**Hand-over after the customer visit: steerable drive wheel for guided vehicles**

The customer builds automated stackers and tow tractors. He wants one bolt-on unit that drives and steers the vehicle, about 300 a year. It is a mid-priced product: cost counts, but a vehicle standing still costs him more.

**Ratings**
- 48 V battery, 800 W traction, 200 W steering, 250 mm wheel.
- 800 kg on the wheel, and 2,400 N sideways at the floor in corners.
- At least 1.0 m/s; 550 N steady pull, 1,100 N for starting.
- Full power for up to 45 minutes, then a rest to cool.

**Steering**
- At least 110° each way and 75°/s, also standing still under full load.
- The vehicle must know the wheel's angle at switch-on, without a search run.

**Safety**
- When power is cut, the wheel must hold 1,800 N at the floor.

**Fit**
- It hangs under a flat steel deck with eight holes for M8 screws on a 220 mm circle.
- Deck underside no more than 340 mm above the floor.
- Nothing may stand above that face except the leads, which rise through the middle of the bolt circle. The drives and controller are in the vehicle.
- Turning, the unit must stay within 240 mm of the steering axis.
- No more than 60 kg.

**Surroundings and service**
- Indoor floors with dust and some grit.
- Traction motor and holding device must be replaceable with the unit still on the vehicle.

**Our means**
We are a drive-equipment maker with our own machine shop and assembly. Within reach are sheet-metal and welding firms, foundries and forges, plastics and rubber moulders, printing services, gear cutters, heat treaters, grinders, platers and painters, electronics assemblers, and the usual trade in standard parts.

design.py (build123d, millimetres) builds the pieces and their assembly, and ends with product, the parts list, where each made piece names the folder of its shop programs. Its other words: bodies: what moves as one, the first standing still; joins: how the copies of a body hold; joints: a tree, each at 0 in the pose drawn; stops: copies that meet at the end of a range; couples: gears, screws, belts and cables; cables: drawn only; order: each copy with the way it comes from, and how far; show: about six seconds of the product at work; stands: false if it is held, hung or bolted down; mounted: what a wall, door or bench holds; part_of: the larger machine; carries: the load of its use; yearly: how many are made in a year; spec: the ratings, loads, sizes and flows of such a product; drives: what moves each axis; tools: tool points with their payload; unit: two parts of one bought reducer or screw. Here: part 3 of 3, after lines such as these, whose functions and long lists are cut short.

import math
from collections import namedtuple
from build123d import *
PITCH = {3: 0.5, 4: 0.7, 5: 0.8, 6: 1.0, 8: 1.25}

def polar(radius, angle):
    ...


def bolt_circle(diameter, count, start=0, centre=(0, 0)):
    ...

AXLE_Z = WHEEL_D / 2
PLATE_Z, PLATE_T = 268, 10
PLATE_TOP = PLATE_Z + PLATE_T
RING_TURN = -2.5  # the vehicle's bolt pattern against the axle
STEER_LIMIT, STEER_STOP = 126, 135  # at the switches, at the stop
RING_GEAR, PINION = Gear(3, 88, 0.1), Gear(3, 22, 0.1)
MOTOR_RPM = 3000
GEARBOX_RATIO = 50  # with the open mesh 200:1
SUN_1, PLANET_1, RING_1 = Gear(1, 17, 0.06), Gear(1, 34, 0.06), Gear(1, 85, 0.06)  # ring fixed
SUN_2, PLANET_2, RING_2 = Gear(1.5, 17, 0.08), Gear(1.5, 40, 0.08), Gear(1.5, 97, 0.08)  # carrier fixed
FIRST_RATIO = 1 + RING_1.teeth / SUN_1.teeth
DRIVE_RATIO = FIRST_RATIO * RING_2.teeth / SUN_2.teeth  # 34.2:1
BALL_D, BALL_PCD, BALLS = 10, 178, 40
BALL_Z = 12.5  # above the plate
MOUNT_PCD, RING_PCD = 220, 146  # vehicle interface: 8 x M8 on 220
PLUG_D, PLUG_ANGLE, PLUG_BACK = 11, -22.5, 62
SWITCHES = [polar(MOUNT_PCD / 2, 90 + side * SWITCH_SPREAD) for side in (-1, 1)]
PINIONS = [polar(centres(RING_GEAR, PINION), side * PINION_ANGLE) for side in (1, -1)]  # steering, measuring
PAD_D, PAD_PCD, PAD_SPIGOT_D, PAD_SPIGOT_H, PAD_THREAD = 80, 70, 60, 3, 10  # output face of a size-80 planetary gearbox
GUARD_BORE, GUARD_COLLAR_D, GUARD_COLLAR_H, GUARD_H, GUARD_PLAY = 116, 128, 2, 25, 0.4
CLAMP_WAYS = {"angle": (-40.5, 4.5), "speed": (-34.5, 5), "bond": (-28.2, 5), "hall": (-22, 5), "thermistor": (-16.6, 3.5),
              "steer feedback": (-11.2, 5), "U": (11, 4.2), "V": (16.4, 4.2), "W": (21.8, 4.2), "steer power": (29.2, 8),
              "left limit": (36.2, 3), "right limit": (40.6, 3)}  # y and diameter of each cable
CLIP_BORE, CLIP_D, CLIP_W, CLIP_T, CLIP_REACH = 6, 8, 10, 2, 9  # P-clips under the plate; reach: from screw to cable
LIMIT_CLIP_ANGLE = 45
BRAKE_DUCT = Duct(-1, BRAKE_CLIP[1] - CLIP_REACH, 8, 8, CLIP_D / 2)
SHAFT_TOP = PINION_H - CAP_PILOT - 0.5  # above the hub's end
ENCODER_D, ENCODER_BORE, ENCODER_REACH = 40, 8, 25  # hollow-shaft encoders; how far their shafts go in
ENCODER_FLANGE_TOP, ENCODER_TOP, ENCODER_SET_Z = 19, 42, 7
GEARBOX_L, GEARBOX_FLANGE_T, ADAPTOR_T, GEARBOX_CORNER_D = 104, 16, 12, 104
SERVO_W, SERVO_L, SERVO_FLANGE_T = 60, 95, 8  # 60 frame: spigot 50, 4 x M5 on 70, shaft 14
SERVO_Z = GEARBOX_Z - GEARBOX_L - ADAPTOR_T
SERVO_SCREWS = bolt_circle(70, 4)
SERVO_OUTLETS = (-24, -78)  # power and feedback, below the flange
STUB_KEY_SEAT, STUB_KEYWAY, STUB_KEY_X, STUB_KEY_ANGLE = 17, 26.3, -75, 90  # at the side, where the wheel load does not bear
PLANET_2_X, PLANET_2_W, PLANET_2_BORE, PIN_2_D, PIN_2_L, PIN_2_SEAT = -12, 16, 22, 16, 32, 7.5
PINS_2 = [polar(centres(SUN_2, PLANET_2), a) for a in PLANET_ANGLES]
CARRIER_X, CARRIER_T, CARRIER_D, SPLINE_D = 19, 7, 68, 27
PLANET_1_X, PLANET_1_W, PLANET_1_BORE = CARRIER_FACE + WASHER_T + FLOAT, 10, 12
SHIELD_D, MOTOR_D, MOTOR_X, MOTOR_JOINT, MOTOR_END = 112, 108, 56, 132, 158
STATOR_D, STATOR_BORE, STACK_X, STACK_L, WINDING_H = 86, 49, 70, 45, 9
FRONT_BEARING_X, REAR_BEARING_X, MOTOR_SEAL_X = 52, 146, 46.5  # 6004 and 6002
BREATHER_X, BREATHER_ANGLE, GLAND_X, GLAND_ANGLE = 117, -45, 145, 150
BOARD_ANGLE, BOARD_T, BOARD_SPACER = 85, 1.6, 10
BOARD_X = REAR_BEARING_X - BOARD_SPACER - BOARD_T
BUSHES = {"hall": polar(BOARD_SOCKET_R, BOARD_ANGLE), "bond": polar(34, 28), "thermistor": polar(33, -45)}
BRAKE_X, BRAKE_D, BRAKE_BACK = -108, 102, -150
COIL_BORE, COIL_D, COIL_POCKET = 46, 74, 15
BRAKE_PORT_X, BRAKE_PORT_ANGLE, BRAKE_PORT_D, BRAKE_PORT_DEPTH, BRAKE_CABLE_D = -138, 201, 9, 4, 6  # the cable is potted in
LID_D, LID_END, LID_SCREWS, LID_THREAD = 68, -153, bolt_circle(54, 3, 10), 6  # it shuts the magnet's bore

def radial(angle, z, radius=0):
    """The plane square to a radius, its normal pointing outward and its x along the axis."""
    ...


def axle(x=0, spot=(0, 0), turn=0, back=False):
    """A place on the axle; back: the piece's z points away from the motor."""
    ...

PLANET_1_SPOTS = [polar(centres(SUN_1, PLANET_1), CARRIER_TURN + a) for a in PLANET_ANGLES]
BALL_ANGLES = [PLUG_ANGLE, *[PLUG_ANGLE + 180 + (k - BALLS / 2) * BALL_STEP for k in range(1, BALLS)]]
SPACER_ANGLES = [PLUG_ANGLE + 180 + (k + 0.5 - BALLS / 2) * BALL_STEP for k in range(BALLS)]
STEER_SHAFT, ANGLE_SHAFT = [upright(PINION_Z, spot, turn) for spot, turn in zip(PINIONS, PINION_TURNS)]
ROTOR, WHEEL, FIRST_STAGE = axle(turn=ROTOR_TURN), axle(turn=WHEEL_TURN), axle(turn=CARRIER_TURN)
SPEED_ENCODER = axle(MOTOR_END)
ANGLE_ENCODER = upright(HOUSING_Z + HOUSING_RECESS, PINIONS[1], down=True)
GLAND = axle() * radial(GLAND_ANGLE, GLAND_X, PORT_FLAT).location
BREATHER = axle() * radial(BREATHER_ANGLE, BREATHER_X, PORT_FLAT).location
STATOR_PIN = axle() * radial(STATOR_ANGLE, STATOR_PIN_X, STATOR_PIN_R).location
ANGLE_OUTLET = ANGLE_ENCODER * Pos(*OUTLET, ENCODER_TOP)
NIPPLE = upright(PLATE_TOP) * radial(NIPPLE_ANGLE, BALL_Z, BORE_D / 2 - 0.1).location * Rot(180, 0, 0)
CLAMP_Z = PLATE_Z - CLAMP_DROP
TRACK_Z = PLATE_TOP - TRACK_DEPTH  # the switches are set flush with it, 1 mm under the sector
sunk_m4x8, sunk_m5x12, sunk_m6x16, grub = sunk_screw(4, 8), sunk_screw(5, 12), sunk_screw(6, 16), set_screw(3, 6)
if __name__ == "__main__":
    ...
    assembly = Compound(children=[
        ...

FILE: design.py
        *[axle(LID_END, spot, back=True) * sunk_m4x8 for spot in LID_SCREWS],  # Cover screw
    ])


# ================================================================ cables
def bent(corners, d):
    """Points and directions along straight runs that are joined by the widest bends that fit; a fourth number limits a bend's radius."""
    spots = [Vector(*corner[:3]) for corner in corners]
    legs = [b - a for a, b in zip(spots, spots[1:])]
    turns = [0, *(math.tan(math.radians(a.get_angle(b)) / 2) for a, b in zip(legs, legs[1:])), 0]
    most = [corner[3] * d if len(corner) > 3 else 60 for corner in corners]
    points = [(spots[0], legs[0])]
    for k in range(1, len(spots) - 1):
        room = [legs[j].length / (turns[j] + turns[j + 1] + 1e-9) for j in (k - 1, k)]
        back = min(*room, most[k]) * turns[k]
        points += [(spots[k] - legs[k - 1].normalized() * back, legs[k - 1]), (spots[k] + legs[k].normalized() * back, legs[k])]
    points.append((spots[-1], legs[-1]))
    kept = [point for point, after in zip(points, points[1:]) if (after[0] - point[0]).length > 1.5] + points[-1:]
    return [([round(v, 2) for v in spot], [round(v, 3) for v in way.normalized()]) for spot, way in kept]


def lead(d, finish, turning, standing=()):
    """The span between its two runs bends with the steering. It lies over the guard's floor and ends near the axis, so that it frees little slack."""
    runs = [(body, corners) for body, corners in (("steered", turning), ("frame", standing)) if corners]
    return {"d": d, "finish": finish, "through": [[body, *point] for body, corners in runs for point in bent(corners, d)]}


def in_guard(side, y, z):
    """Just inside the guard's port."""
    return side * math.sqrt((GUARD_BORE / 2 - 3) ** 2 - y ** 2), y, z


def clamped(name, finish, before, entry_x, standing):
    """Through the clamp, straight on through the bracket's duct, and into the guard."""
    y, d = CLAMP_WAYS[name]
    straight_x, *turn = LOOSE_TURNS.get(name, in_guard(1, y, CLAMP_Z)[:1])
    return lead(d, finish, [*before, (entry_x, y, CLAMP_Z, 3.6), (straight_x, y, CLAMP_Z), *turn], standing)


def on_axle(x, spot):
    down, across = tuple(spot)[:2]
    return x, across, AXLE_Z - down


def phase(name, finish, shift, across, standing):
    along = lambda r: on_axle(GLAND_X + shift, Vector(*polar(r, GLAND_ANGLE)) + Vector(*polar(across, GLAND_ANGLE + 90)))
    tail = along(33 - shift)
    return clamped(name, finish, [(WINDING_END, *tail[1:]), (*tail, 3.1), (*along(92), 4)], 135 + shift, standing)


def thermistor_wire(finish, offset, hang):
    _, y, z = on_axle(0, Vector(*BUSHES["thermistor"]) + Vector(*offset))
    return lead(1.2, finish, [(WINDING_END, y, z), (MOTOR_END + 7, y, z, 3.5), *hang, (162, -22, 72), SLEEVE_START])


def brake_cable(standing):
    """Up the outside of the leg, through its clip and its duct: it never comes near the wheel."""
    out, z = lambda r: on_axle(BRAKE_PORT_X, polar(r, BRAKE_PORT_ANGLE)), PLATE_Z - BRAKE_DUCT.drop
    return lead(BRAKE_CABLE_D, BLACK, [out(COIL_D / 2), out(80), (BRAKE_PORT_X, BRAKE_DUCT.y, z, 3.6), in_guard(-1, BRAKE_DUCT.y, z)], standing)


def limit_cable(name, switch, onward, across, back_x, standing):
    """From the switch back up to the plate, and along it through the clip to the clamp."""
    z, dip = PLATE_Z - CLIP_D / 2, TRACK_Z - 44
    in_clip = lambda along: (*(Vector(*polar(MOUNT_PCD / 2 - CLIP_REACH + across, LIMIT_CLIP_ANGLE)) + Vector(*polar(along, LIMIT_CLIP_ANGLE - 90))),)[:2]
    turn = in_clip(14 - across)
    return clamped(name, BLACK, [(*switch, TRACK_Z - 32), (*switch, dip), (*onward[0], dip), *[(*spot, z) for spot in onward], (*in_clip(-14), z), (*turn, z),
                                 (back_x, turn[1], CLAMP_Z)], back_x, standing)


def servo_outlet(z, reach):
    x, y = polar(SERVO_W / 2 + 8 + reach, -45)
    return PINIONS[0][0] + x, PINIONS[0][1] + y, SERVO_Z + z


WINDING_END = STACK_X + STACK_L + WINDING_H
SLEEVE_START, POWER_END, BRAKE_END = (154, -20, 64), (27, 25, 353), (8, -19, 273)
ANGLE_WAY = tuple(ANGLE_OUTLET.position)[:2]
BLACK, RED = "black rubber", "#d8323c plastic"
HALL_WAY, BOND_WAY = (on_axle(0, BUSHES[name])[1:] for name in ("hall", "bond"))
# The thin cables' slack for the steering lies on the guard's floor, under the power leads: x where the straight ends, then the corners
LOOSE_TURNS = {"hall": (57, (33, -23, 258.5), (-21, -45, 259), (-55, -13, 258), (-26, -3, 259.5)),
               "bond": (27, (14, -46, 272.5), (-35, -45, 269), (-52, -15, 272), (-29, -9, 262.5)),
               "speed": (57, (37, -35, 259), (-45, -54, 258.5), (-46, -21, 258.5)),
               "angle": (31, (18, -54, 273.5), (-2, -50, 274), (-62, -43, 277.5), (-32, -16, 268.5)),
               "thermistor": (52, (12, -23, 257.5), (-8, -32, 261), (-32, -62, 277.5), (-31, -26, 274)),
               "steer feedback": (14, (15, -59, 266.5), (-16, -52, 263.5), (-22, -41, 265))}

# The ends lie stowed in the bore, as delivered; fitted, they rise on the steering axis as one loom to the vehicle's clamp and terminals
CABLES = [
    phase("U", RED, 0, 2.6, [(-10, -8, 293), (-47, -30, 291), (-52, 5, 304), (-14, 6, 305), (49, 37, 312)]),
    phase("V", BLACK, -2.3, -1.3, [(-10, 2, 288), (-50, -6, 289), (-42, 26, 295), (4, 24, 294), (42, 42, 305)]),
    phase("W", RED, 2.3, -1.3, [(-12, 2, 300), (-47, 1, 301), (-40, -31, 300), (3, -9, 298), (35, -16, 297), (50, -10, 298)]),
    clamped("hall", BLACK, [(BOARD_X + BOARD_T + 8, *HALL_WAY), (179, *HALL_WAY, 3.3), (175, 10, 166), (148, -15, 198)], 134,
            [(5, 3, 261.5), (28, 4, 264.5), (55, -14, 267), (41, -36, 275)]),
    clamped("bond", BLACK, [(WINDING_END, *BOND_WAY), (184, *BOND_WAY, 3.6), (187, 38, 122), (185, 11, 160), (152, -24, 208)], 134,
            [(1, -2, 258.5), (29, 1, 259), (58, -7, 261), (53, 2, 282.5)]),
    clamped("speed", BLACK, [(195, -14, 139), (208, -25, 172), (208, -29, 218), (178, -33, 228), (140, -35, 210)], 130,
            [(-1, 7, 258.5), (26, 9, 258.5), (42, 8, 264.5), (46, -17, 277.5)]),
    clamped("angle", BLACK, [tuple(ANGLE_OUTLET.position), (*ANGLE_WAY, 186), (79, -138, 160), (87, -128, 118), (103, -98, 116), (101, -84, 160),
                             (134, -62, 208)], 132, [(3, -2, 264), (45, 0, 270.5), (27, -39, 267), (17, -47, 267.5)]),
    clamped("thermistor", BLACK, [SLEEVE_START, (130, -20, 54), (122, 64, 62), (120, 66, 195), (122, -17, 212)], 124,
            [(1, -6, 266), (30, 3, 270.5), (16, -29, 268), (5, -40, 268.5)]),
    thermistor_wire("#d98a5c plastic", (0.6, 0.6), [(180, -28, 56), (192, -28, 84), (176, -27, 80)]),
    thermistor_wire("#d98a5c plastic", (0.6, -0.6), [(178, -28, 48), (165, -28, 26), (163, -26, 52), (172, -24, 74)]),
    thermistor_wire("grey plastic", (-0.6, 0.6), [(162, -28, 52), (174, -28, 48), (174, -25, 72)]),
    thermistor_wire("grey plastic", (-0.6, -0.6), [(178, -25, 116), (181, -25, 100), (168, -24, 92)]),
    clamped("steer power", BLACK, [servo_outlet(SERVO_OUTLETS[0], 0), servo_outlet(SERVO_OUTLETS[0], 26), (150, 66, 212)], 148,
            [(-12, 12, 281), (-44, 12, 281), (-40, -42, 279), (36, -42, 277), (39, 15, 281), POWER_END]),
    *[lead(1.6, finish, [], [POWER_END, *run]) for finish, run in (
        (RED, [(24, 24, 362), (14, 24, 359)]), ("grey plastic", [(25, 26, 364), (9, 26, 361)]), ("white plastic", [(27, 25, 360), (30, 25, 365)]))],
    clamped("steer feedback", BLACK, [servo_outlet(SERVO_OUTLETS[1], 0), servo_outlet(SERVO_OUTLETS[1], 17), (130, 68, 130), (126, 66, 215), (124, -11, 226)],
            126, [(0, -7, 260), (27, -4, 262), (55, -19, 280), (36, -40, 280.5)]),
    limit_cable("right limit", SWITCHES[0], [(44, 100)], -1.5, 122, [(-6, 20, 286), (-52, 14, 284), (-49, -52, 275), (-6, -46, 283.5)]),
    limit_cable("left limit", SWITCHES[1], [(-4, 116), (40, 120)], 1.5, 126, [(-6, 16, 289), (-36, 12, 286.5), (-18, -37, 269), (15, -36, 283)]),
    brake_cable([(-8, -18, 273), BRAKE_END]),
    lead(2.4, RED, [], [BRAKE_END, (26, -22, 275), (19, -42, 289), (-14, -47, 286), (-51, -25, 285), (-58, 2, 305), (-56, 8, 323)]),
    lead(2.4, BLACK, [], [BRAKE_END, (25, -22, 273), (58, -40, 269), (-17, -57, 290.5), (-15, -52, 267.5)]),
]


# ================================================================ product
def copies(name, count):
    return [f"{name}-{k + 1}" for k in range(count)]


def made(folder, material, finish):
    return {"folder": folder, "material": material, "finish": finish}


def bought(name, finish, material, grams=None, threads=(), **more):
    return {"bought": name, "finish": finish, "material": material, **({"grams": grams} if grams else {}),
            **({"threads": list(threads)} if threads else {}), **more}


def screw(name):
    return {"bought": name, "finish": "blackened steel"}


def male(d, pitch, length):
    return [{"male": True, "d": d, "pitch": pitch, "from": [0, 0, 0], "to": [0, 0, -length]}]


def female(d, spots, start, end):
    return [{"male": False, "d": d, "pitch": PITCH[d], "from": [*spot, start], "to": [*spot, end]} for spot in spots]


def rings(name, designation, inner_grams=None, outer_grams=None):
    return {f"{name} inner": bought(designation, "steel", "bearing steel 100Cr6", inner_grams),
            f"{name} outer": bought(designation, "steel", "bearing steel 100Cr6", outer_grams)}


def encoder(name, designation):
    collar_thread = [{"male": False, "d": 3, "pitch": PITCH[3], "from": [0, 10, ENCODER_SET_Z], "to": [0, ENCODER_BORE / 2, ENCODER_SET_Z]}]
    return {name: bought(designation, "black paint", "aluminium 6061-T6", 55),
            f"{name} flange": bought(designation, "aluminium", "aluminium 6061-T6", 25),
            f"{name} tether": bought(designation, "stainless steel", "stainless spring steel 301", 4),
            f"{name} collar": bought(designation, "brass", "brass C360", 30, collar_thread)}


def put(names, way=None, travel=60, **more):
    names = [names] if isinstance(names, str) else list(names)
    return {"put": names, **({"from": list(way), "travel": travel} if way else {}), **more}


def group(name, *steps):
    return {"group": name, "steps": list(steps)}


def pair(name, number=1):
    return [f"{name} inner-{number}", f"{name} outer-{number}"]


def encoder_parts(name):
    return [f"{name}{part}-1" for part in ("", " flange", " tether", " collar")]


def facing(place):
    """Where a placed piece's z points."""
    return [round(v, 4) for v in Plane(place).z_dir]


def loaded(name, angle):
    """In through the loading hole, then round the raceway to its place."""
    turn = {"turn": {"at": [0, 0, 0], "axis": UP, "angle": PLUG_ANGLE - angle}} if angle != PLUG_ANGLE else {}
    return put(name, TO_BORE, 45, **turn)


def placed(steps):
    return [name for step in steps for name in (placed(step["steps"]) if "steps" in step else step["put"]) if name[0] != "@"]


RIGHT, LEFT, UP, DOWN = [1, 0, 0], [-1, 0, 0], [0, 0, 1], [0, 0, -1]
TO_BORE = [*polar(-1, PLUG_ANGLE), 0]
STEEL, GROUND, RUBBER, HARD = "steel", "#c8c6c0 steel", "black rubber", "bearing steel 100Cr6"
BRAKE = "spring-applied brake size 08, 8 Nm 24 V 25 W, with end plate, dust ring and cable"
GEARBOX = "planetary gearbox size 80, 50:1, 60 Nm, shaft 20 x 36 on bearings for 2.5 kN radial"
SERVO_MOTOR = "brushless servo motor 48 V 200 W 5.5 A 0.64 Nm 3000 rpm S2 60 min with encoder, 60 frame"
MOTOR_KIT = "frameless brushless motor 48 V 800 W 20 A 2.6 Nm 3000 rpm S2 60 min with thermistors"
ABSOLUTE_ENCODER = "hollow-shaft multi-turn absolute encoder 24 V, 40 x 8"
BRAKE_STACK = ["Brake plate-1", "Brake disc-1", "Brake armature-1", "Brake magnet-1", "Brake coil-1", "Brake dust ring-1", "Brake bush-1",
               *copies("Brake spring", 6), *copies("Brake sleeve", 3)]
REAR_BUSHES = ["Hall bush-1", "Cable bush-1", "Thermistor bush-1"]
KEY_SIDE = facing(ROTOR * radial(0, 0).location)

ORDER = [
    put("Spindle-1"), put("Brake seal-1", RIGHT, 40), put("Sun washer-1", RIGHT, 40),
    put(copies("Second pin", 3), RIGHT, 40), put(copies("Second washer", 3), RIGHT, 40),
    *[group(f"second planet {k}", put(f"Second planet-{k}"), put(f"Second needle bearing-{k}", RIGHT, 30)) for k in (1, 2, 3)],
    *[put(f"@second planet {k}", RIGHT, 40) for k in (1, 2, 3)], put(copies("Second washer", 6)[3:], RIGHT, 30),
    group("first ring", put("First ring gear-1"), put("Case dowel-1", LEFT, 20), put("Case dowel-2", RIGHT, 20), put("Carrier plate-1", LEFT, 20),
          put(copies("Case screw", 6), LEFT, 30)),
    put("@first ring", RIGHT), put(copies("Post screw", 6), LEFT),
    *[group(f"first planet {k}", put(f"First planet-{k}"), put(f"First needle bearing-{k}", RIGHT, 20)) for k in (1, 2, 3)],
    *[group(f"planet pin {k}", put(f"Planet pin-{k}"), put(f"First washer-{k + 3}", LEFT, 30), put(f"@first planet {k}", LEFT, 30),
            put(f"First washer-{k}", LEFT, 30)) for k in (1, 2, 3)],
    group("first stage", put("Second sun-1"), put("Sun bush-1", LEFT, 40), put("First carrier-1", RIGHT, 20), put("Sun shim-1", RIGHT, 20),
          *[put(f"@planet pin {k}", RIGHT, 30) for k in (1, 2, 3)]),
    put("@first stage", RIGHT, 70),
    group("sun shaft", put("Sun shaft-1"), put("Sun key-1", KEY_SIDE, 20)),
    put("@sun shaft", RIGHT, 190), put("Shaft circlip-1", LEFT), put(pair("Brake bearing"), LEFT),
    group("wheel", put("Hub-1"), put("Tread-1", in_place="poured"), put(pair("Left bearing"), RIGHT, 90), put("Left seal-1", LEFT, 20),
          put("Hub dowel-1", RIGHT, 80), put("Second ring gear-1", RIGHT, 70)),
    put("Wheel shim-1", LEFT, 120), put("@wheel", LEFT, 180),
    group("hub cover", put("Hub cover-1"), put(pair("Right bearing"), LEFT), put("Right seal-1", RIGHT, 20), put("Hub O-ring-1", RIGHT, 30),
          put("Filler plug-1", RIGHT, 20)),
    put("@hub cover", RIGHT, 70), put(copies("Screw seal", 6), RIGHT, 30), put(copies("Hub screw", 6), RIGHT, 80),

    group("front shield", put("Front shield-1"), put("Motor seal-1", RIGHT, 30)),
    # No press force passes the balls: the bearing goes on the bare shaft by its inner ring, and the shield on the bearing while a sleeve
    # backs the outer ring; the rotor follows, with the shaft's nose on the anvil
    group("rotor", put("Rotor shaft-1"), put(pair("Front bearing"), LEFT, 40), put("@front shield", LEFT, 40),
          put("Rotor key-1", KEY_SIDE, 60), put("Rotor-1", RIGHT, 130), put("Hall magnet-1", RIGHT, 70)),
    group("board", put("Hall board-1"), put("Hall socket-1", RIGHT, 20), put("Hall plug-1", RIGHT, 20)),
    group("rear shield", put("Rear shield-1"), put("Wave washer-1", LEFT), put(pair("Rear bearing"), LEFT),
          put(REAR_BUSHES, RIGHT, 20), put("Cable gland-1", facing(GLAND), 30),
          put(copies("Board spacer", 2), LEFT), put("@board", LEFT), put(copies("Board screw", 2), LEFT)),
    group("motor", put("Motor housing-1"), put("Stator pin-1", facing(STATOR_PIN), 20), put("Stator-1", RIGHT, 90),
          put("@rotor", LEFT, 140), put(copies("Front screw", 4), LEFT),
          put("@rear shield", RIGHT, 80), put(copies("Rear screw", 4), RIGHT), put("Breather-1", facing(BREATHER), 30)),
    put("@motor", RIGHT), put(copies("Motor screw", 4), RIGHT, 130),

    put("Spindle key-1", facing(axle() * radial(STUB_KEY_ANGLE, 0).location), 20),
    group("bracket", put("Bracket-1"), put("Flange dowel-1", LEFT, 20), put(copies("Ring dowel", 2), UP, 30)),
    put("@bracket", LEFT, 230), put("Brake flange-1", LEFT), put(copies("Spindle screw", 5), LEFT),
    put("Hub spacer-1", LEFT, 40), put("Brake key-1", KEY_SIDE, 20),
    put("Brake hub-1", LEFT, 30), put("Hub washer-1", LEFT, 20), put("Hub washer screw-1", LEFT, 30),
    put(BRAKE_STACK, LEFT), put(copies("Brake screw", 3), LEFT),
    group("brake cover", put("Brake cover-1"), put("Cover O-ring-1", RIGHT, 20)),
    put("@brake cover", LEFT, 20), put(copies("Cover screw", 3), LEFT, 30),

    group("plate", put("Plate-1"), put("Stop pin-1", UP, 20), put(copies("Limit switch", 2), DOWN, 30), put(copies("Switch nut", 2), DOWN, 40),
          put("Clamp block-1", DOWN, 20), put("Clamp bar-1", DOWN, 20), put(copies("Clamp screw", 2), DOWN),
          put(copies("Cable clip", 2), DOWN, 20), put(copies("Clip screw", 2), DOWN, 30)),
    put("@plate", UP, 80), put("Cable guard-1", UP, 50),
    group("slewing bearing", put("Inner ring-1"), put("Outer ring-1", UP, 40),
          *[step for k in reversed(range(BALLS)) for step in (loaded(f"Ball spacer-{k + 1}", SPACER_ANGLES[k]), loaded(f"Ball-{k + 1}", BALL_ANGLES[k]))],
          put("Loading plug-1", TO_BORE, 40), put("Plug pin-1", UP, 30), put("Grease nipple-1", facing(NIPPLE), 20),
          put("Slewing seal-1", UP, 20), put("Slewing seal-2", DOWN, 20), put("Stop sector-1", DOWN, 20), put(copies("Sector screw", 4), DOWN, 30)),
    put("@slewing bearing", UP), put(copies("Ring screw", 8), UP),

    group("gearmotor", put(["Gearbox case-1", "Gearbox adaptor-1", "Gearbox output-1", "Gearbox input-1"]),
          put(["Steering motor-1", "Steering rotor-1"], DOWN), put(copies("Servo screw", 4), DOWN, 100),
          put("Pinion key-1", facing(STEER_SHAFT * radial(0, 0).location), 20), put("Gearbox spacer-1", UP)),
    put("@gearmotor", DOWN, 60),
    # Both bearings go on the shaft by their inner rings, with its collar on the anvil; their outer rings slide into the housing
    group("encoder shaft", put("Encoder shaft-1"), put(pair("Encoder bearing"), UP, 60), put(pair("Encoder bearing", 2), UP, 50)),
    group("angle sensor", put("Encoder housing-1"), put("@encoder shaft", UP, 70),
          put("Pinion shim-1", UP, 40), put("Encoder key-1", facing(ANGLE_SHAFT * radial(0, 0).location), 20),
          put([*encoder_parts("Angle encoder"), "Angle encoder outlet-1"], DOWN, 40), put(["Tether screw-3", "Tether screw-4"], DOWN),
          put("Collar screw-2", facing(ANGLE_ENCODER * radial(90, 0).location), 50)),
    put("@angle sensor", DOWN, 60), put([*copies("Gearbox screw", 4), *copies("Pad screw", 4)], UP),
    put(["Steering pinion-1", "Measuring pinion-1"], UP), put(copies("Pinion cap", 2), UP, 20), put(copies("Cap screw", 2), UP, 30),
    put(copies("Mesh hood", 2), UP, 40), put(copies("Hood screw", 4), UP, 40),
    put(encoder_parts("Speed encoder"), RIGHT, 40), put(copies("Tether screw", 2), RIGHT),
    put("Collar screw-1", facing(SPEED_ENCODER * radial(90, 0).location), 60),
    put("Cable tie-1", in_place="tied"),
]

MOVING = {
    "wheel": ["Hub-1", "Tread-1", "Second ring gear-1", "Hub cover-1", "Hub dowel-1", *copies("Hub screw", 6), *copies("Screw seal", 6),
              "Filler plug-1", "Hub O-ring-1", "Left bearing outer-1", "Right bearing outer-1", "Left seal-1", "Right seal-1"],
    "rotor": ["Rotor shaft-1", "Rotor-1", "Rotor key-1", "Hall magnet-1", "Front bearing inner-1", "Rear bearing inner-1", "Sun shaft-1", "Sun key-1",
              "Sun shim-1", "Shaft circlip-1", "Brake bearing inner-1", "Hub spacer-1", "Brake hub-1", "Brake key-1", "Brake disc-1", "Hub washer-1",
              "Hub washer screw-1", "Speed encoder collar-1", "Collar screw-1"],
    "carrier": ["First carrier-1", "Second sun-1", "Sun bush-1", *copies("Planet pin", 3), *copies("First washer", 6)],
    **{f"first planet {k}": [f"First planet-{k}", f"First needle bearing-{k}"] for k in (1, 2, 3)},
    **{f"second planet {k}": [f"Second planet-{k}", f"Second needle bearing-{k}"] for k in (1, 2, 3)},
    "steering pinion": ["Steering pinion-1", "Pinion key-1", "Pinion cap-1", "Cap screw-1", "Gearbox output-1"],
    "steering rotor": ["Steering rotor-1", "Gearbox input-1"],
    "measuring pinion": ["Measuring pinion-1", "Encoder key-1", "Pinion cap-2", "Cap screw-2", "Encoder shaft-1", "Pinion shim-1", *copies("Encoder bearing inner", 2),
                         "Angle encoder collar-1", "Collar screw-2"],
}
FRAME = ["Outer ring-1", "Stop sector-1", *copies("Sector screw", 4), "Cable tie-1"]
STEERED = [name for name in placed(ORDER) if name not in FRAME + sum(MOVING.values(), [])]
MESH_RATIO = RING_GEAR.teeth / PINION.teeth

product = {
    "name": "Steerable AGV drive wheel, 48 V 800 W",
    "yearly": 300,
    "pieces": {
        "Outer ring": made("outer_ring", "alloy steel 42CrMo4", GROUND),
        "Inner ring": made("inner_ring", "alloy steel 42CrMo4", GROUND),
        "Loading plug": made("loading_plug", "alloy steel 42CrMo4", GROUND),
        "Stop sector": made("stop_sector", "mild steel S235", "zinc steel"),
        "Stop pin": made("stop_pin", "alloy steel 42CrMo4", STEEL),
        "Plate": made("plate", "structural steel S355", "#38383a paint"),
        "Bracket": made("bracket", "ductile iron", "black paint"),
        "Cable guard": made("cable_guard", "PA12", "black plastic"),
        "Clamp block": made("clamp_block", "acetal (POM)", "black plastic"),
        "Clamp bar": made("clamp_bar", "acetal (POM)", "black plastic"),
        "Steering pinion": made("steering_pinion", "steel C45", GROUND),
        "Measuring pinion": made("measuring_pinion", "steel C45", GROUND),
        "Pinion cap": made("pinion_cap", "steel C45", "#6b6864 steel"),
        "Mesh hood": made("mesh_hood", "PA12", "black plastic"),
        "Gearbox spacer": made("gearbox_spacer", "aluminium 6061-T6", "aluminium"),
        "Encoder housing": made("encoder_housing", "aluminium 6061-T6", "aluminium"),
        "Encoder shaft": made("encoder_shaft", "steel C45", STEEL),
        "Spindle": made("spindle", "alloy steel 42CrMo4", STEEL),
        "Carrier plate": made("carrier_plate", "steel C45", STEEL),
        "First ring gear": made("first_ring_gear", "alloy steel 42CrMo4", STEEL),
        "Second ring gear": made("second_ring_gear", "alloy steel 42CrMo4", STEEL),
        "First planet": made("first_planet", "case-hardening steel 16MnCr5", STEEL),
        "Second planet": made("second_planet", "case-hardening steel 16MnCr5", STEEL),
        "Planet pin": made("planet_pin", "case-hardening steel 16MnCr5", STEEL),
        "First carrier": made("first_carrier", "alloy steel 42CrMo4", STEEL),
        "Second sun": made("second_sun", "case-hardening steel 16MnCr5", STEEL),
        "Sun shaft": made("sun_shaft", "case-hardening steel 16MnCr5", STEEL),
        "Hub": made("hub", "ductile iron", "#8a8d90 steel"),
        "Tread": made("tread", "rubber", "#f0b41e plastic"),
        "Hub cover": made("hub_cover", "steel C45", "zinc steel"),
        "Front shield": made("front_shield", "aluminium 6061-T6", "black paint"),
        "Motor housing": made("motor_housing", "aluminium 6061-T6", "black paint"),
        "Rear shield": made("rear_shield", "aluminium 6061-T6", "black paint"),
        "Rotor shaft": made("rotor_shaft", "steel C45", STEEL),
        "Hall board": made("hall_board", "FR4", "green plastic"),
        "Brake flange": made("brake_flange", "steel C45", "black paint"),
        "Brake cover": made("brake_cover", "aluminium 6061-T6", "black paint"),

        "Stator": bought(MOTOR_KIT, "copper", "electrical steel M270-35A", 1500),
        "Rotor": bought(MOTOR_KIT, STEEL, "steel C45", 440),
        "Hall magnet": bought("bonded NdFeB sensor magnet ring 42 x 20 x 4 with a flat, 8 poles", "dark grey plastic", "NdFeB", 25),
        "Hall socket": bought("JST B5B-PH-K socket", "white plastic", "PA6", 0.3),
        "Hall plug": bought("JST PHR-5 plug", "white plastic", "PA6", 0.3),
        "Gearbox case": bought(GEARBOX, "aluminium", "steel C45", 1900, female(6, bolt_circle(PAD_PCD, 4), 0, -PAD_THREAD)),
        "Gearbox adaptor": bought(GEARBOX, "black paint", "aluminium 6061-T6", 170, female(5, SERVO_SCREWS, 0, ADAPTOR_T)),
        "Gearbox output": bought(GEARBOX, STEEL, "alloy steel 42CrMo4", 440, female(6, [(0, 0)], SHAFT_TOP, SHAFT_TOP - 13)),
        "Gearbox input": bought(GEARBOX, STEEL, "alloy steel 42CrMo4", 70),
        "Steering motor": bought(SERVO_MOTOR, "black paint", "aluminium 6061-T6", 800),
        "Steering rotor": bought(SERVO_MOTOR, STEEL, "steel C45", 280),
        **encoder("Speed encoder", "hollow-shaft incremental encoder 2500 lines 5 V, 40 x 8"),
        **encoder("Angle encoder", ABSOLUTE_ENCODER), "Angle encoder outlet": bought(ABSOLUTE_ENCODER, "brass", "brass C360", 1.3),
        "Limit switch": bought("inductive proximity switch M8 x 1, flush, 2 mm range, 24 V, normally closed", "nickel", "brass C360", 12,
                               [{"male": True, "d": 8, "pitch": 1, "from": [0, 0, 0], "to": [0, 0, -28]}]),
        "Brake magnet": bought(BRAKE, "black paint", "mild steel S235", 1100, female(4, LID_SCREWS, BRAKE_BACK, BRAKE_BACK + LID_THREAD)),
        "Brake coil": bought(BRAKE, "copper", "copper", 210),
        "Brake armature": bought(BRAKE, "zinc steel", "mild steel S235", 340),
        "Brake plate": bought(BRAKE, "zinc steel", "mild steel S235", 205),
        "Brake disc": bought(BRAKE, "#4a3428 plastic", "bakelite", 55),
        "Brake hub": bought(BRAKE, STEEL, "steel C45", 50),
        "Brake dust ring": bought(BRAKE, RUBBER, "rubber NBR", 17),
        "Brake bush": bought(BRAKE, RUBBER, "rubber NBR", 0.7),
        "Brake spring": bought(BRAKE, STEEL, "spring steel", 1.2),
        "Brake sleeve": bought(BRAKE, STEEL, "steel C45", 3),

        "Ball": {"bought": "BALL 10"},
        "Ball spacer": bought("slewing ring spacer for 10 mm balls", "white plastic", "PA6", 0.3),
        "Slewing seal": bought("slewing ring lip seal 169 x 181 x 2", RUBBER, "rubber NBR", 6),
        "Grease nipple": bought("grease nipple DIN 71412 A M6", "brass", "brass C360", 3, male(6, 1, 5.5)),
        # All ball bearings have rubber seals on both sides; seals and balls are drawn as part of the outer ring
        **rings("Encoder bearing", "BEARING 6004"), **rings("Front bearing", "BEARING 6004"), **rings("Rear bearing", "BEARING 6002"),
        **rings("Brake bearing", "BEARING 6801"), **rings("Left bearing", "ball bearing 6012-2RS", 150, 270),
        **rings("Right bearing", "ball bearing 6822-2RS C3", 190, 310),
        "First needle bearing": bought("drawn cup needle bearing HK0810", STEEL, HARD, 3),
        "Second needle bearing": bought("drawn cup needle bearing HK1616", STEEL, HARD, 15),
        "Sun bush": bought("wrapped plain bush 12 x 14 x 25", "bronze", "phosphor bronze", 8),
        "First washer": bought("hardened thrust washer 8 x 15 x 1", STEEL, HARD, 1),
        "Second washer": bought("thrust washer AS 1629", STEEL, HARD, 3.5),
        "Sun washer": bought("thrust washer AS 1226", STEEL, HARD, 3),
        "Sun shim": bought("shim washer DIN 988 12 x 18 x 0.5", STEEL, "spring steel", 0.5),
        "Wheel shim": bought("shim ring 60 x 70, from a set of 0.5 to 1.5", STEEL, "spring steel", 8),
        "Hub spacer": bought("needle bearing inner ring IR 12 x 15 x 16", STEEL, HARD, 8),
        "Shaft circlip": bought("circlip DIN 471 12 x 1", "blackened steel", "spring steel", 0.5, flexible=True),
        "Pinion shim": bought("shim washer DIN 988 20 x 26 x 1", STEEL, "spring steel", 1.7),
        # 2.5 high when free; drawn as a plain ring of its fitted height
        "Wave washer": bought("wave spring washer 26 x 31.5 for a 32 mm bearing, 60 N", STEEL, "spring steel", 0.6),
        "Hub washer": bought("shaft end washer 4.3 x 16 x 2", STEEL, "steel C45", 2.9),
        "Left seal": bought("radial shaft seal 60 x 80 x 7", RUBBER, "rubber NBR", 28),
        "Right seal": bought("radial shaft seal 110 x 125 x 7", RUBBER, "rubber NBR", 36),
        "Motor seal": bought("radial shaft seal 20 x 30 x 5", RUBBER, "rubber FKM", 5),
        "Brake seal": bought("radial shaft seal 12 x 22 x 5", RUBBER, "rubber NBR", 3),
        "Screw seal": bought("bonded sealing washer 8.7 x 14 x 1", "zinc steel", "mild steel S235", 0.6),
        "Hub O-ring": {"bought": "ORING 189x3"},
        "Cover O-ring": {"bought": "ORING 37x1.5"},
        "Filler plug": bought("screw plug DIN 908 M10 x 1 with seal", "brass", "mild steel S235", 7, male(10, 1, 8)),
        "Breather": bought("membrane vent plug M12 x 1.5", "black plastic", "PA6", 3, male(12, 1.5, 8)),
        # The gland closes on a glue-lined sleeve round the three phases, which is left out
        "Cable gland": bought("cable gland M16 x 1.5, 5 to 10 mm", "black plastic", "PA6", 7, male(16, 1.5, 8)),
        "Cable bush": bought("barbed grommet 8 x 12 for 5 mm cable", RUBBER, "rubber NBR", 0.7),
        "Thermistor bush": bought("barbed grommet 8 x 12 for 3 mm cable", RUBBER, "rubber NBR", 0.9),
        "Hall bush": bought("barbed grommet 8 x 3 for 5 mm cable", RUBBER, "rubber NBR", 0.4),
        "Cable clip": bought("P-clip for 6 mm cable, 10 wide", "black plastic", "PA6", 0.6),
        "Cable tie": bought("cable tie 100 x 2.5", "white plastic", "PA6", 0.2),
        "Board spacer": bought("spacer sleeve 3.2 x 6 x 10", "brass", "brass C360", 1.7),
        "Pinion key": bought("parallel key DIN 6885 A 6 x 6 x 28", STEEL, "steel C45"),
        "Encoder key": bought("parallel key DIN 6885 A 6 x 6 x 18", STEEL, "steel C45"),
        "Spindle key": bought("parallel key DIN 6885 A 14 x 9 x 36", STEEL, "steel C45"),
        "Rotor key": bought("parallel key DIN 6885 A 6 x 6 x 28", STEEL, "steel C45"),
        "Sun key": bought("parallel key DIN 6885 A 4 x 4 x 18", STEEL, "steel C45"),
        "Brake key": bought("parallel key DIN 6885 A 4 x 4 x 18", STEEL, "steel C45"),
        "Plug pin": {"bought": "ISO2338 5x20"}, "Ring dowel": {"bought": "ISO2338 8x28"},
        "Case dowel": {"bought": "ISO2338 4x12"}, "Stator pin": {"bought": "ISO2338 4x12"}, "Hub dowel": {"bought": "ISO2338 8x35"},
        "Flange dowel": {"bought": "ISO2338 5x12"}, "Second pin": bought("hardened and ground pin 16 h6 x 32", STEEL, HARD),
        "Switch nut": {"bought": "ISO4035 M8x1"},  # the fine-pitch form, ISO 8675
        "Sector screw": screw("ISO10642 M5x12"), "Ring screw": screw("ISO4762 M8x35"), "Clamp screw": screw("ISO4762 M5x25"),
        "Hood screw": screw("ISO4762 M5x12"),
        "Cap screw": screw("ISO10642 M6x16"), "Pad screw": screw("ISO4762 M6x12"), "Servo screw": screw("ISO4762 M5x16"),
        "Tether screw": screw("ISO4762 M3x6"), "Collar screw": screw("ISO4026 M3x6"), "Post screw": screw("ISO4762 M6x30"),
        "Case screw": screw("ISO4762 M5x12"), "Hub screw": screw("ISO4762 M8x60"), "Front screw": screw("ISO4762 M4x20"),
        "Rear screw": screw("ISO4762 M4x30"), "Board screw": screw("ISO4762 M3x16"), "Spindle screw": screw("ISO4762 M6x20"),
        "Hub washer screw": screw("ISO4762 M4x10"), "Brake screw": screw("ISO4762 M5x45"), "Cover screw": screw("ISO10642 M4x8"),
        "Motor screw": screw("ISO4762 M4x100"), "Gearbox screw": screw("ISO4762 M6x25"), "Clip screw": screw("ISO4762 M5x8"),
    },
    "bodies": {"frame": FRAME, "steered": STEERED, **MOVING},

    # Cap screws are class 12.9, and all screws go in with sealing thread locker. The reducer is packed with semi-fluid grease.
    # The faces between first ring gear, motor shields and motor housing, and under the brake, carry a film of flange sealant, which is left out
    "joins": [
        ["Tread-1", "Hub-1", "overmould"], ["Hall socket-1", "Hall board-1", "solder"],
        ["Stator-1", "Motor housing-1", "press"], ["Hall magnet-1", "Rotor shaft-1", "glue"],  # the housing is shrunk on at 150 C
        ["Brake coil-1", "Brake magnet-1", "glue"], ["Brake dust ring-1", "Brake magnet-1", "press"],  # potted and stretched on by the brake's maker
        *[[seal, "Inner ring-1", "glue"] for seal in copies("Slewing seal", 2)],
        *[[bush, "Rear shield-1", "snap"] for bush in REAR_BUSHES],
        ["Hall plug-1", "Hall socket-1", "press"],  # a friction latch and its contacts hold it
        # The dowels that lie trapped between two pieces are m6 in H7, a light drive fit that may come out line to line
        *[[a, b, "press"] for a, b in (
            ("Plug pin-1", "Inner ring-1"), ("Stop pin-1", "Plate-1"), ("Ring dowel-1", "Bracket-1"), ("Ring dowel-2", "Bracket-1"),
            ("Flange dowel-1", "Bracket-1"), ("Hub dowel-1", "Hub-1"), ("Case dowel-1", "First ring gear-1"), ("Case dowel-2", "First ring gear-1"),
            ("Stator pin-1", "Motor housing-1"), ("Spindle-1", "Bracket-1"),
            ("Rotor-1", "Rotor shaft-1"), ("First carrier-1", "Second sun-1"), ("Sun bush-1", "Second sun-1"),
            ("Left seal-1", "Hub-1"), ("Right seal-1", "Hub cover-1"), ("Motor seal-1", "Front shield-1"), ("Brake seal-1", "Spindle-1"),
            ("Left bearing outer-1", "Hub-1"), ("Right bearing outer-1", "Hub cover-1"), ("Front bearing outer-1", "Front shield-1"),
            ("Front bearing inner-1", "Rotor shaft-1"), ("Rear bearing inner-1", "Rotor shaft-1"), ("Brake bearing inner-1", "Sun shaft-1"),
            ("Encoder bearing inner-1", "Encoder shaft-1"), ("Encoder bearing inner-2", "Encoder shaft-1"))],
        *[[a, b, "press"] for k in (1, 2, 3) for a, b in (
            (f"Planet pin-{k}", "First carrier-1"), (f"Second pin-{k}", "Spindle-1"), (f"First needle bearing-{k}", f"First planet-{k}"),
            (f"Second needle bearing-{k}", f"Second planet-{k}"))],
    ],
    "joints": [
        {"name": "steer", "type": "hinge", "on": "frame", "moves": "steered", "at": [0, 0, PLATE_TOP + BALL_Z], "axis": UP,
         "range": [RING_TURN - STEER_STOP, RING_TURN + STEER_STOP]},  # the limit switches cut the drive 9 degrees short of each end
        {"name": "drive", "type": "hinge", "on": "steered", "moves": "wheel", "at": [0, 0, AXLE_Z], "axis": RIGHT},
        {"name": "rotor", "type": "hinge", "on": "steered", "moves": "rotor", "at": [FRONT_BEARING_X, 0, AXLE_Z], "axis": RIGHT},
        {"name": "carrier", "type": "hinge", "on": "steered", "moves": "carrier", "at": [CARRIER_X, 0, AXLE_Z], "axis": RIGHT},
        *[{"name": f"first planet {k + 1}", "type": "hinge", "on": "carrier", "moves": f"first planet {k + 1}",
           "at": on_axle(PLANET_1_X + PLANET_1_W / 2, spot), "axis": RIGHT} for k, spot in enumerate(PLANET_1_SPOTS)],
        *[{"name": f"second planet {k + 1}", "type": "hinge", "on": "steered", "moves": f"second planet {k + 1}",
           "at": on_axle(PLANET_2_X + PLANET_2_W / 2, spot), "axis": RIGHT} for k, spot in enumerate(PINS_2)],
        {"name": "steering pinion", "type": "hinge", "on": "steered", "moves": "steering pinion", "at": [*PINIONS[0], PLATE_Z], "axis": UP},
        {"name": "steering rotor", "type": "hinge", "on": "steered", "moves": "steering rotor", "at": [*PINIONS[0], SERVO_Z], "axis": UP},
        {"name": "measuring pinion", "type": "hinge", "on": "steered", "moves": "measuring pinion", "at": [*PINIONS[1], PLATE_Z - 10], "axis": UP},
    ],
    "stops": [{"joint": "steer", "at": RING_TURN + side * STEER_STOP, "between": ["Stop pin-1", "Stop sector-1"]} for side in (-1, 1)],
    "couples": [
        {"follows": "steering pinion", "drive": "steer", "ratio": MESH_RATIO, "between": ["Steering pinion-1", "Outer ring-1"]},
        {"follows": "measuring pinion", "drive": "steer", "ratio": MESH_RATIO, "between": ["Measuring pinion-1", "Outer ring-1"]},
        {"follows": "steering rotor", "drive": "steering pinion", "ratio": GEARBOX_RATIO, "between": ["Gearbox input-1", "Gearbox output-1"], "unit": True},
        *[{"follows": f"second planet {k}", "drive": "drive", "ratio": RING_2.teeth / PLANET_2.teeth,
           "between": [f"Second planet-{k}", "Second ring gear-1"]} for k in (1, 2, 3)],
        {"follows": "carrier", "drive": "second planet 1", "ratio": -PLANET_2.teeth / SUN_2.teeth, "between": ["Second sun-1", "Second planet-1"]},
        *[{"follows": f"first planet {k}", "drive": "carrier", "ratio": -RING_1.teeth / PLANET_1.teeth,
           "between": [f"First planet-{k}", "First ring gear-1"]} for k in (1, 2, 3)],
        {"follows": "rotor", "drive": "carrier", "ratio": FIRST_RATIO, "between": ["Sun shaft-1", "First planet-1"]},
    ],
    # Rated torque is the motor's times the ratio, at 90% in the wheel and 86% in the steering; peak is twice that.
    "drives": [{"joint": "steer", "by": ["Steering motor-1", "Steering rotor-1"], "rated": 110, "peak": 220,
                "speed": 6 * MOTOR_RPM / GEARBOX_RATIO / MESH_RATIO, "brake": False},
               {"joint": "drive", "by": ["Stator-1", "Rotor-1"], "rated": 80, "peak": 160, "speed": round(6 * MOTOR_RPM / DRIVE_RATIO), "brake": True}],
    "tools": [{"on": "Hub-1", "at": [0, 0, AXLE_Z], "payload_kg": 800}],
    # Rails, all from the vehicle: 48 V battery, 25.5 A rated and 51 A peak, through its 63 A fuse and contactor to two servo drives;
    #   24 V 1.3 A for brake, switches and angle encoder; 5 V 0.4 A from the drives for their feedback.
    # Traction motor: traction drive, 20 A (40 A peak), leads U, V and W of 4 mm2; frame bond 4 mm2; thermistors in a sleeve to the drive's input.
    # Hall board: 5 V and three signals to the traction drive, cable "hall". Speed encoder: 5 V, A, B and Z to the traction drive, cable "speed".
    # Brake: the traction drive's 24 V brake output, 1.05 A, a sheathed cable with red and black cores of 0.75 mm2.
    # Steering motor: steering drive, 5.5 A (11 A peak), 4 x 1 mm2 in "steer power"; its encoder in "steer feedback".
    # Angle encoder: 24 V and CAN to the controller, cable "angle". Limit switches, normally closed: the steering drive's limit inputs.
    # The vehicle's stop button opens the contactor and the 24 V brake output: both drives lose their torque and the springs apply the brake.
    "cables": CABLES,
    "order": ORDER,
    "show": [{"move": {"drive": 360}, "seconds": 1.2, "steady": True}, {"move": {"steer": 100, "drive": 630}, "seconds": 1.5},
             {"move": {"steer": -100, "drive": 1170}, "seconds": 2.4}, {"move": {"steer": 0, "drive": 1440}, "seconds": 1.4}],
    "carries": [{"on": ["Tread-1"], "newtons": 7850, "way": UP}],
    "stands": False,
    "mounted": ["Outer ring-1"],
    "part_of": "automated guided vehicle",
    "spec": {"grams": 48000,
             "volts": 48, "watts": 1000, "mates": [["Outer ring-1", "PCD 220"]],
             # Cornering at 0.3 g, the brake's full torque, and the steering's peak
             "loads": [{"on": "Tread-1", "newtons": 2400, "way": RIGHT, "at": [0, 0, 0]}, {"joint": "drive", "newton_metres": round(8 * DRIVE_RATIO)},
                       {"joint": "steer", "newton_metres": 220}]},
}
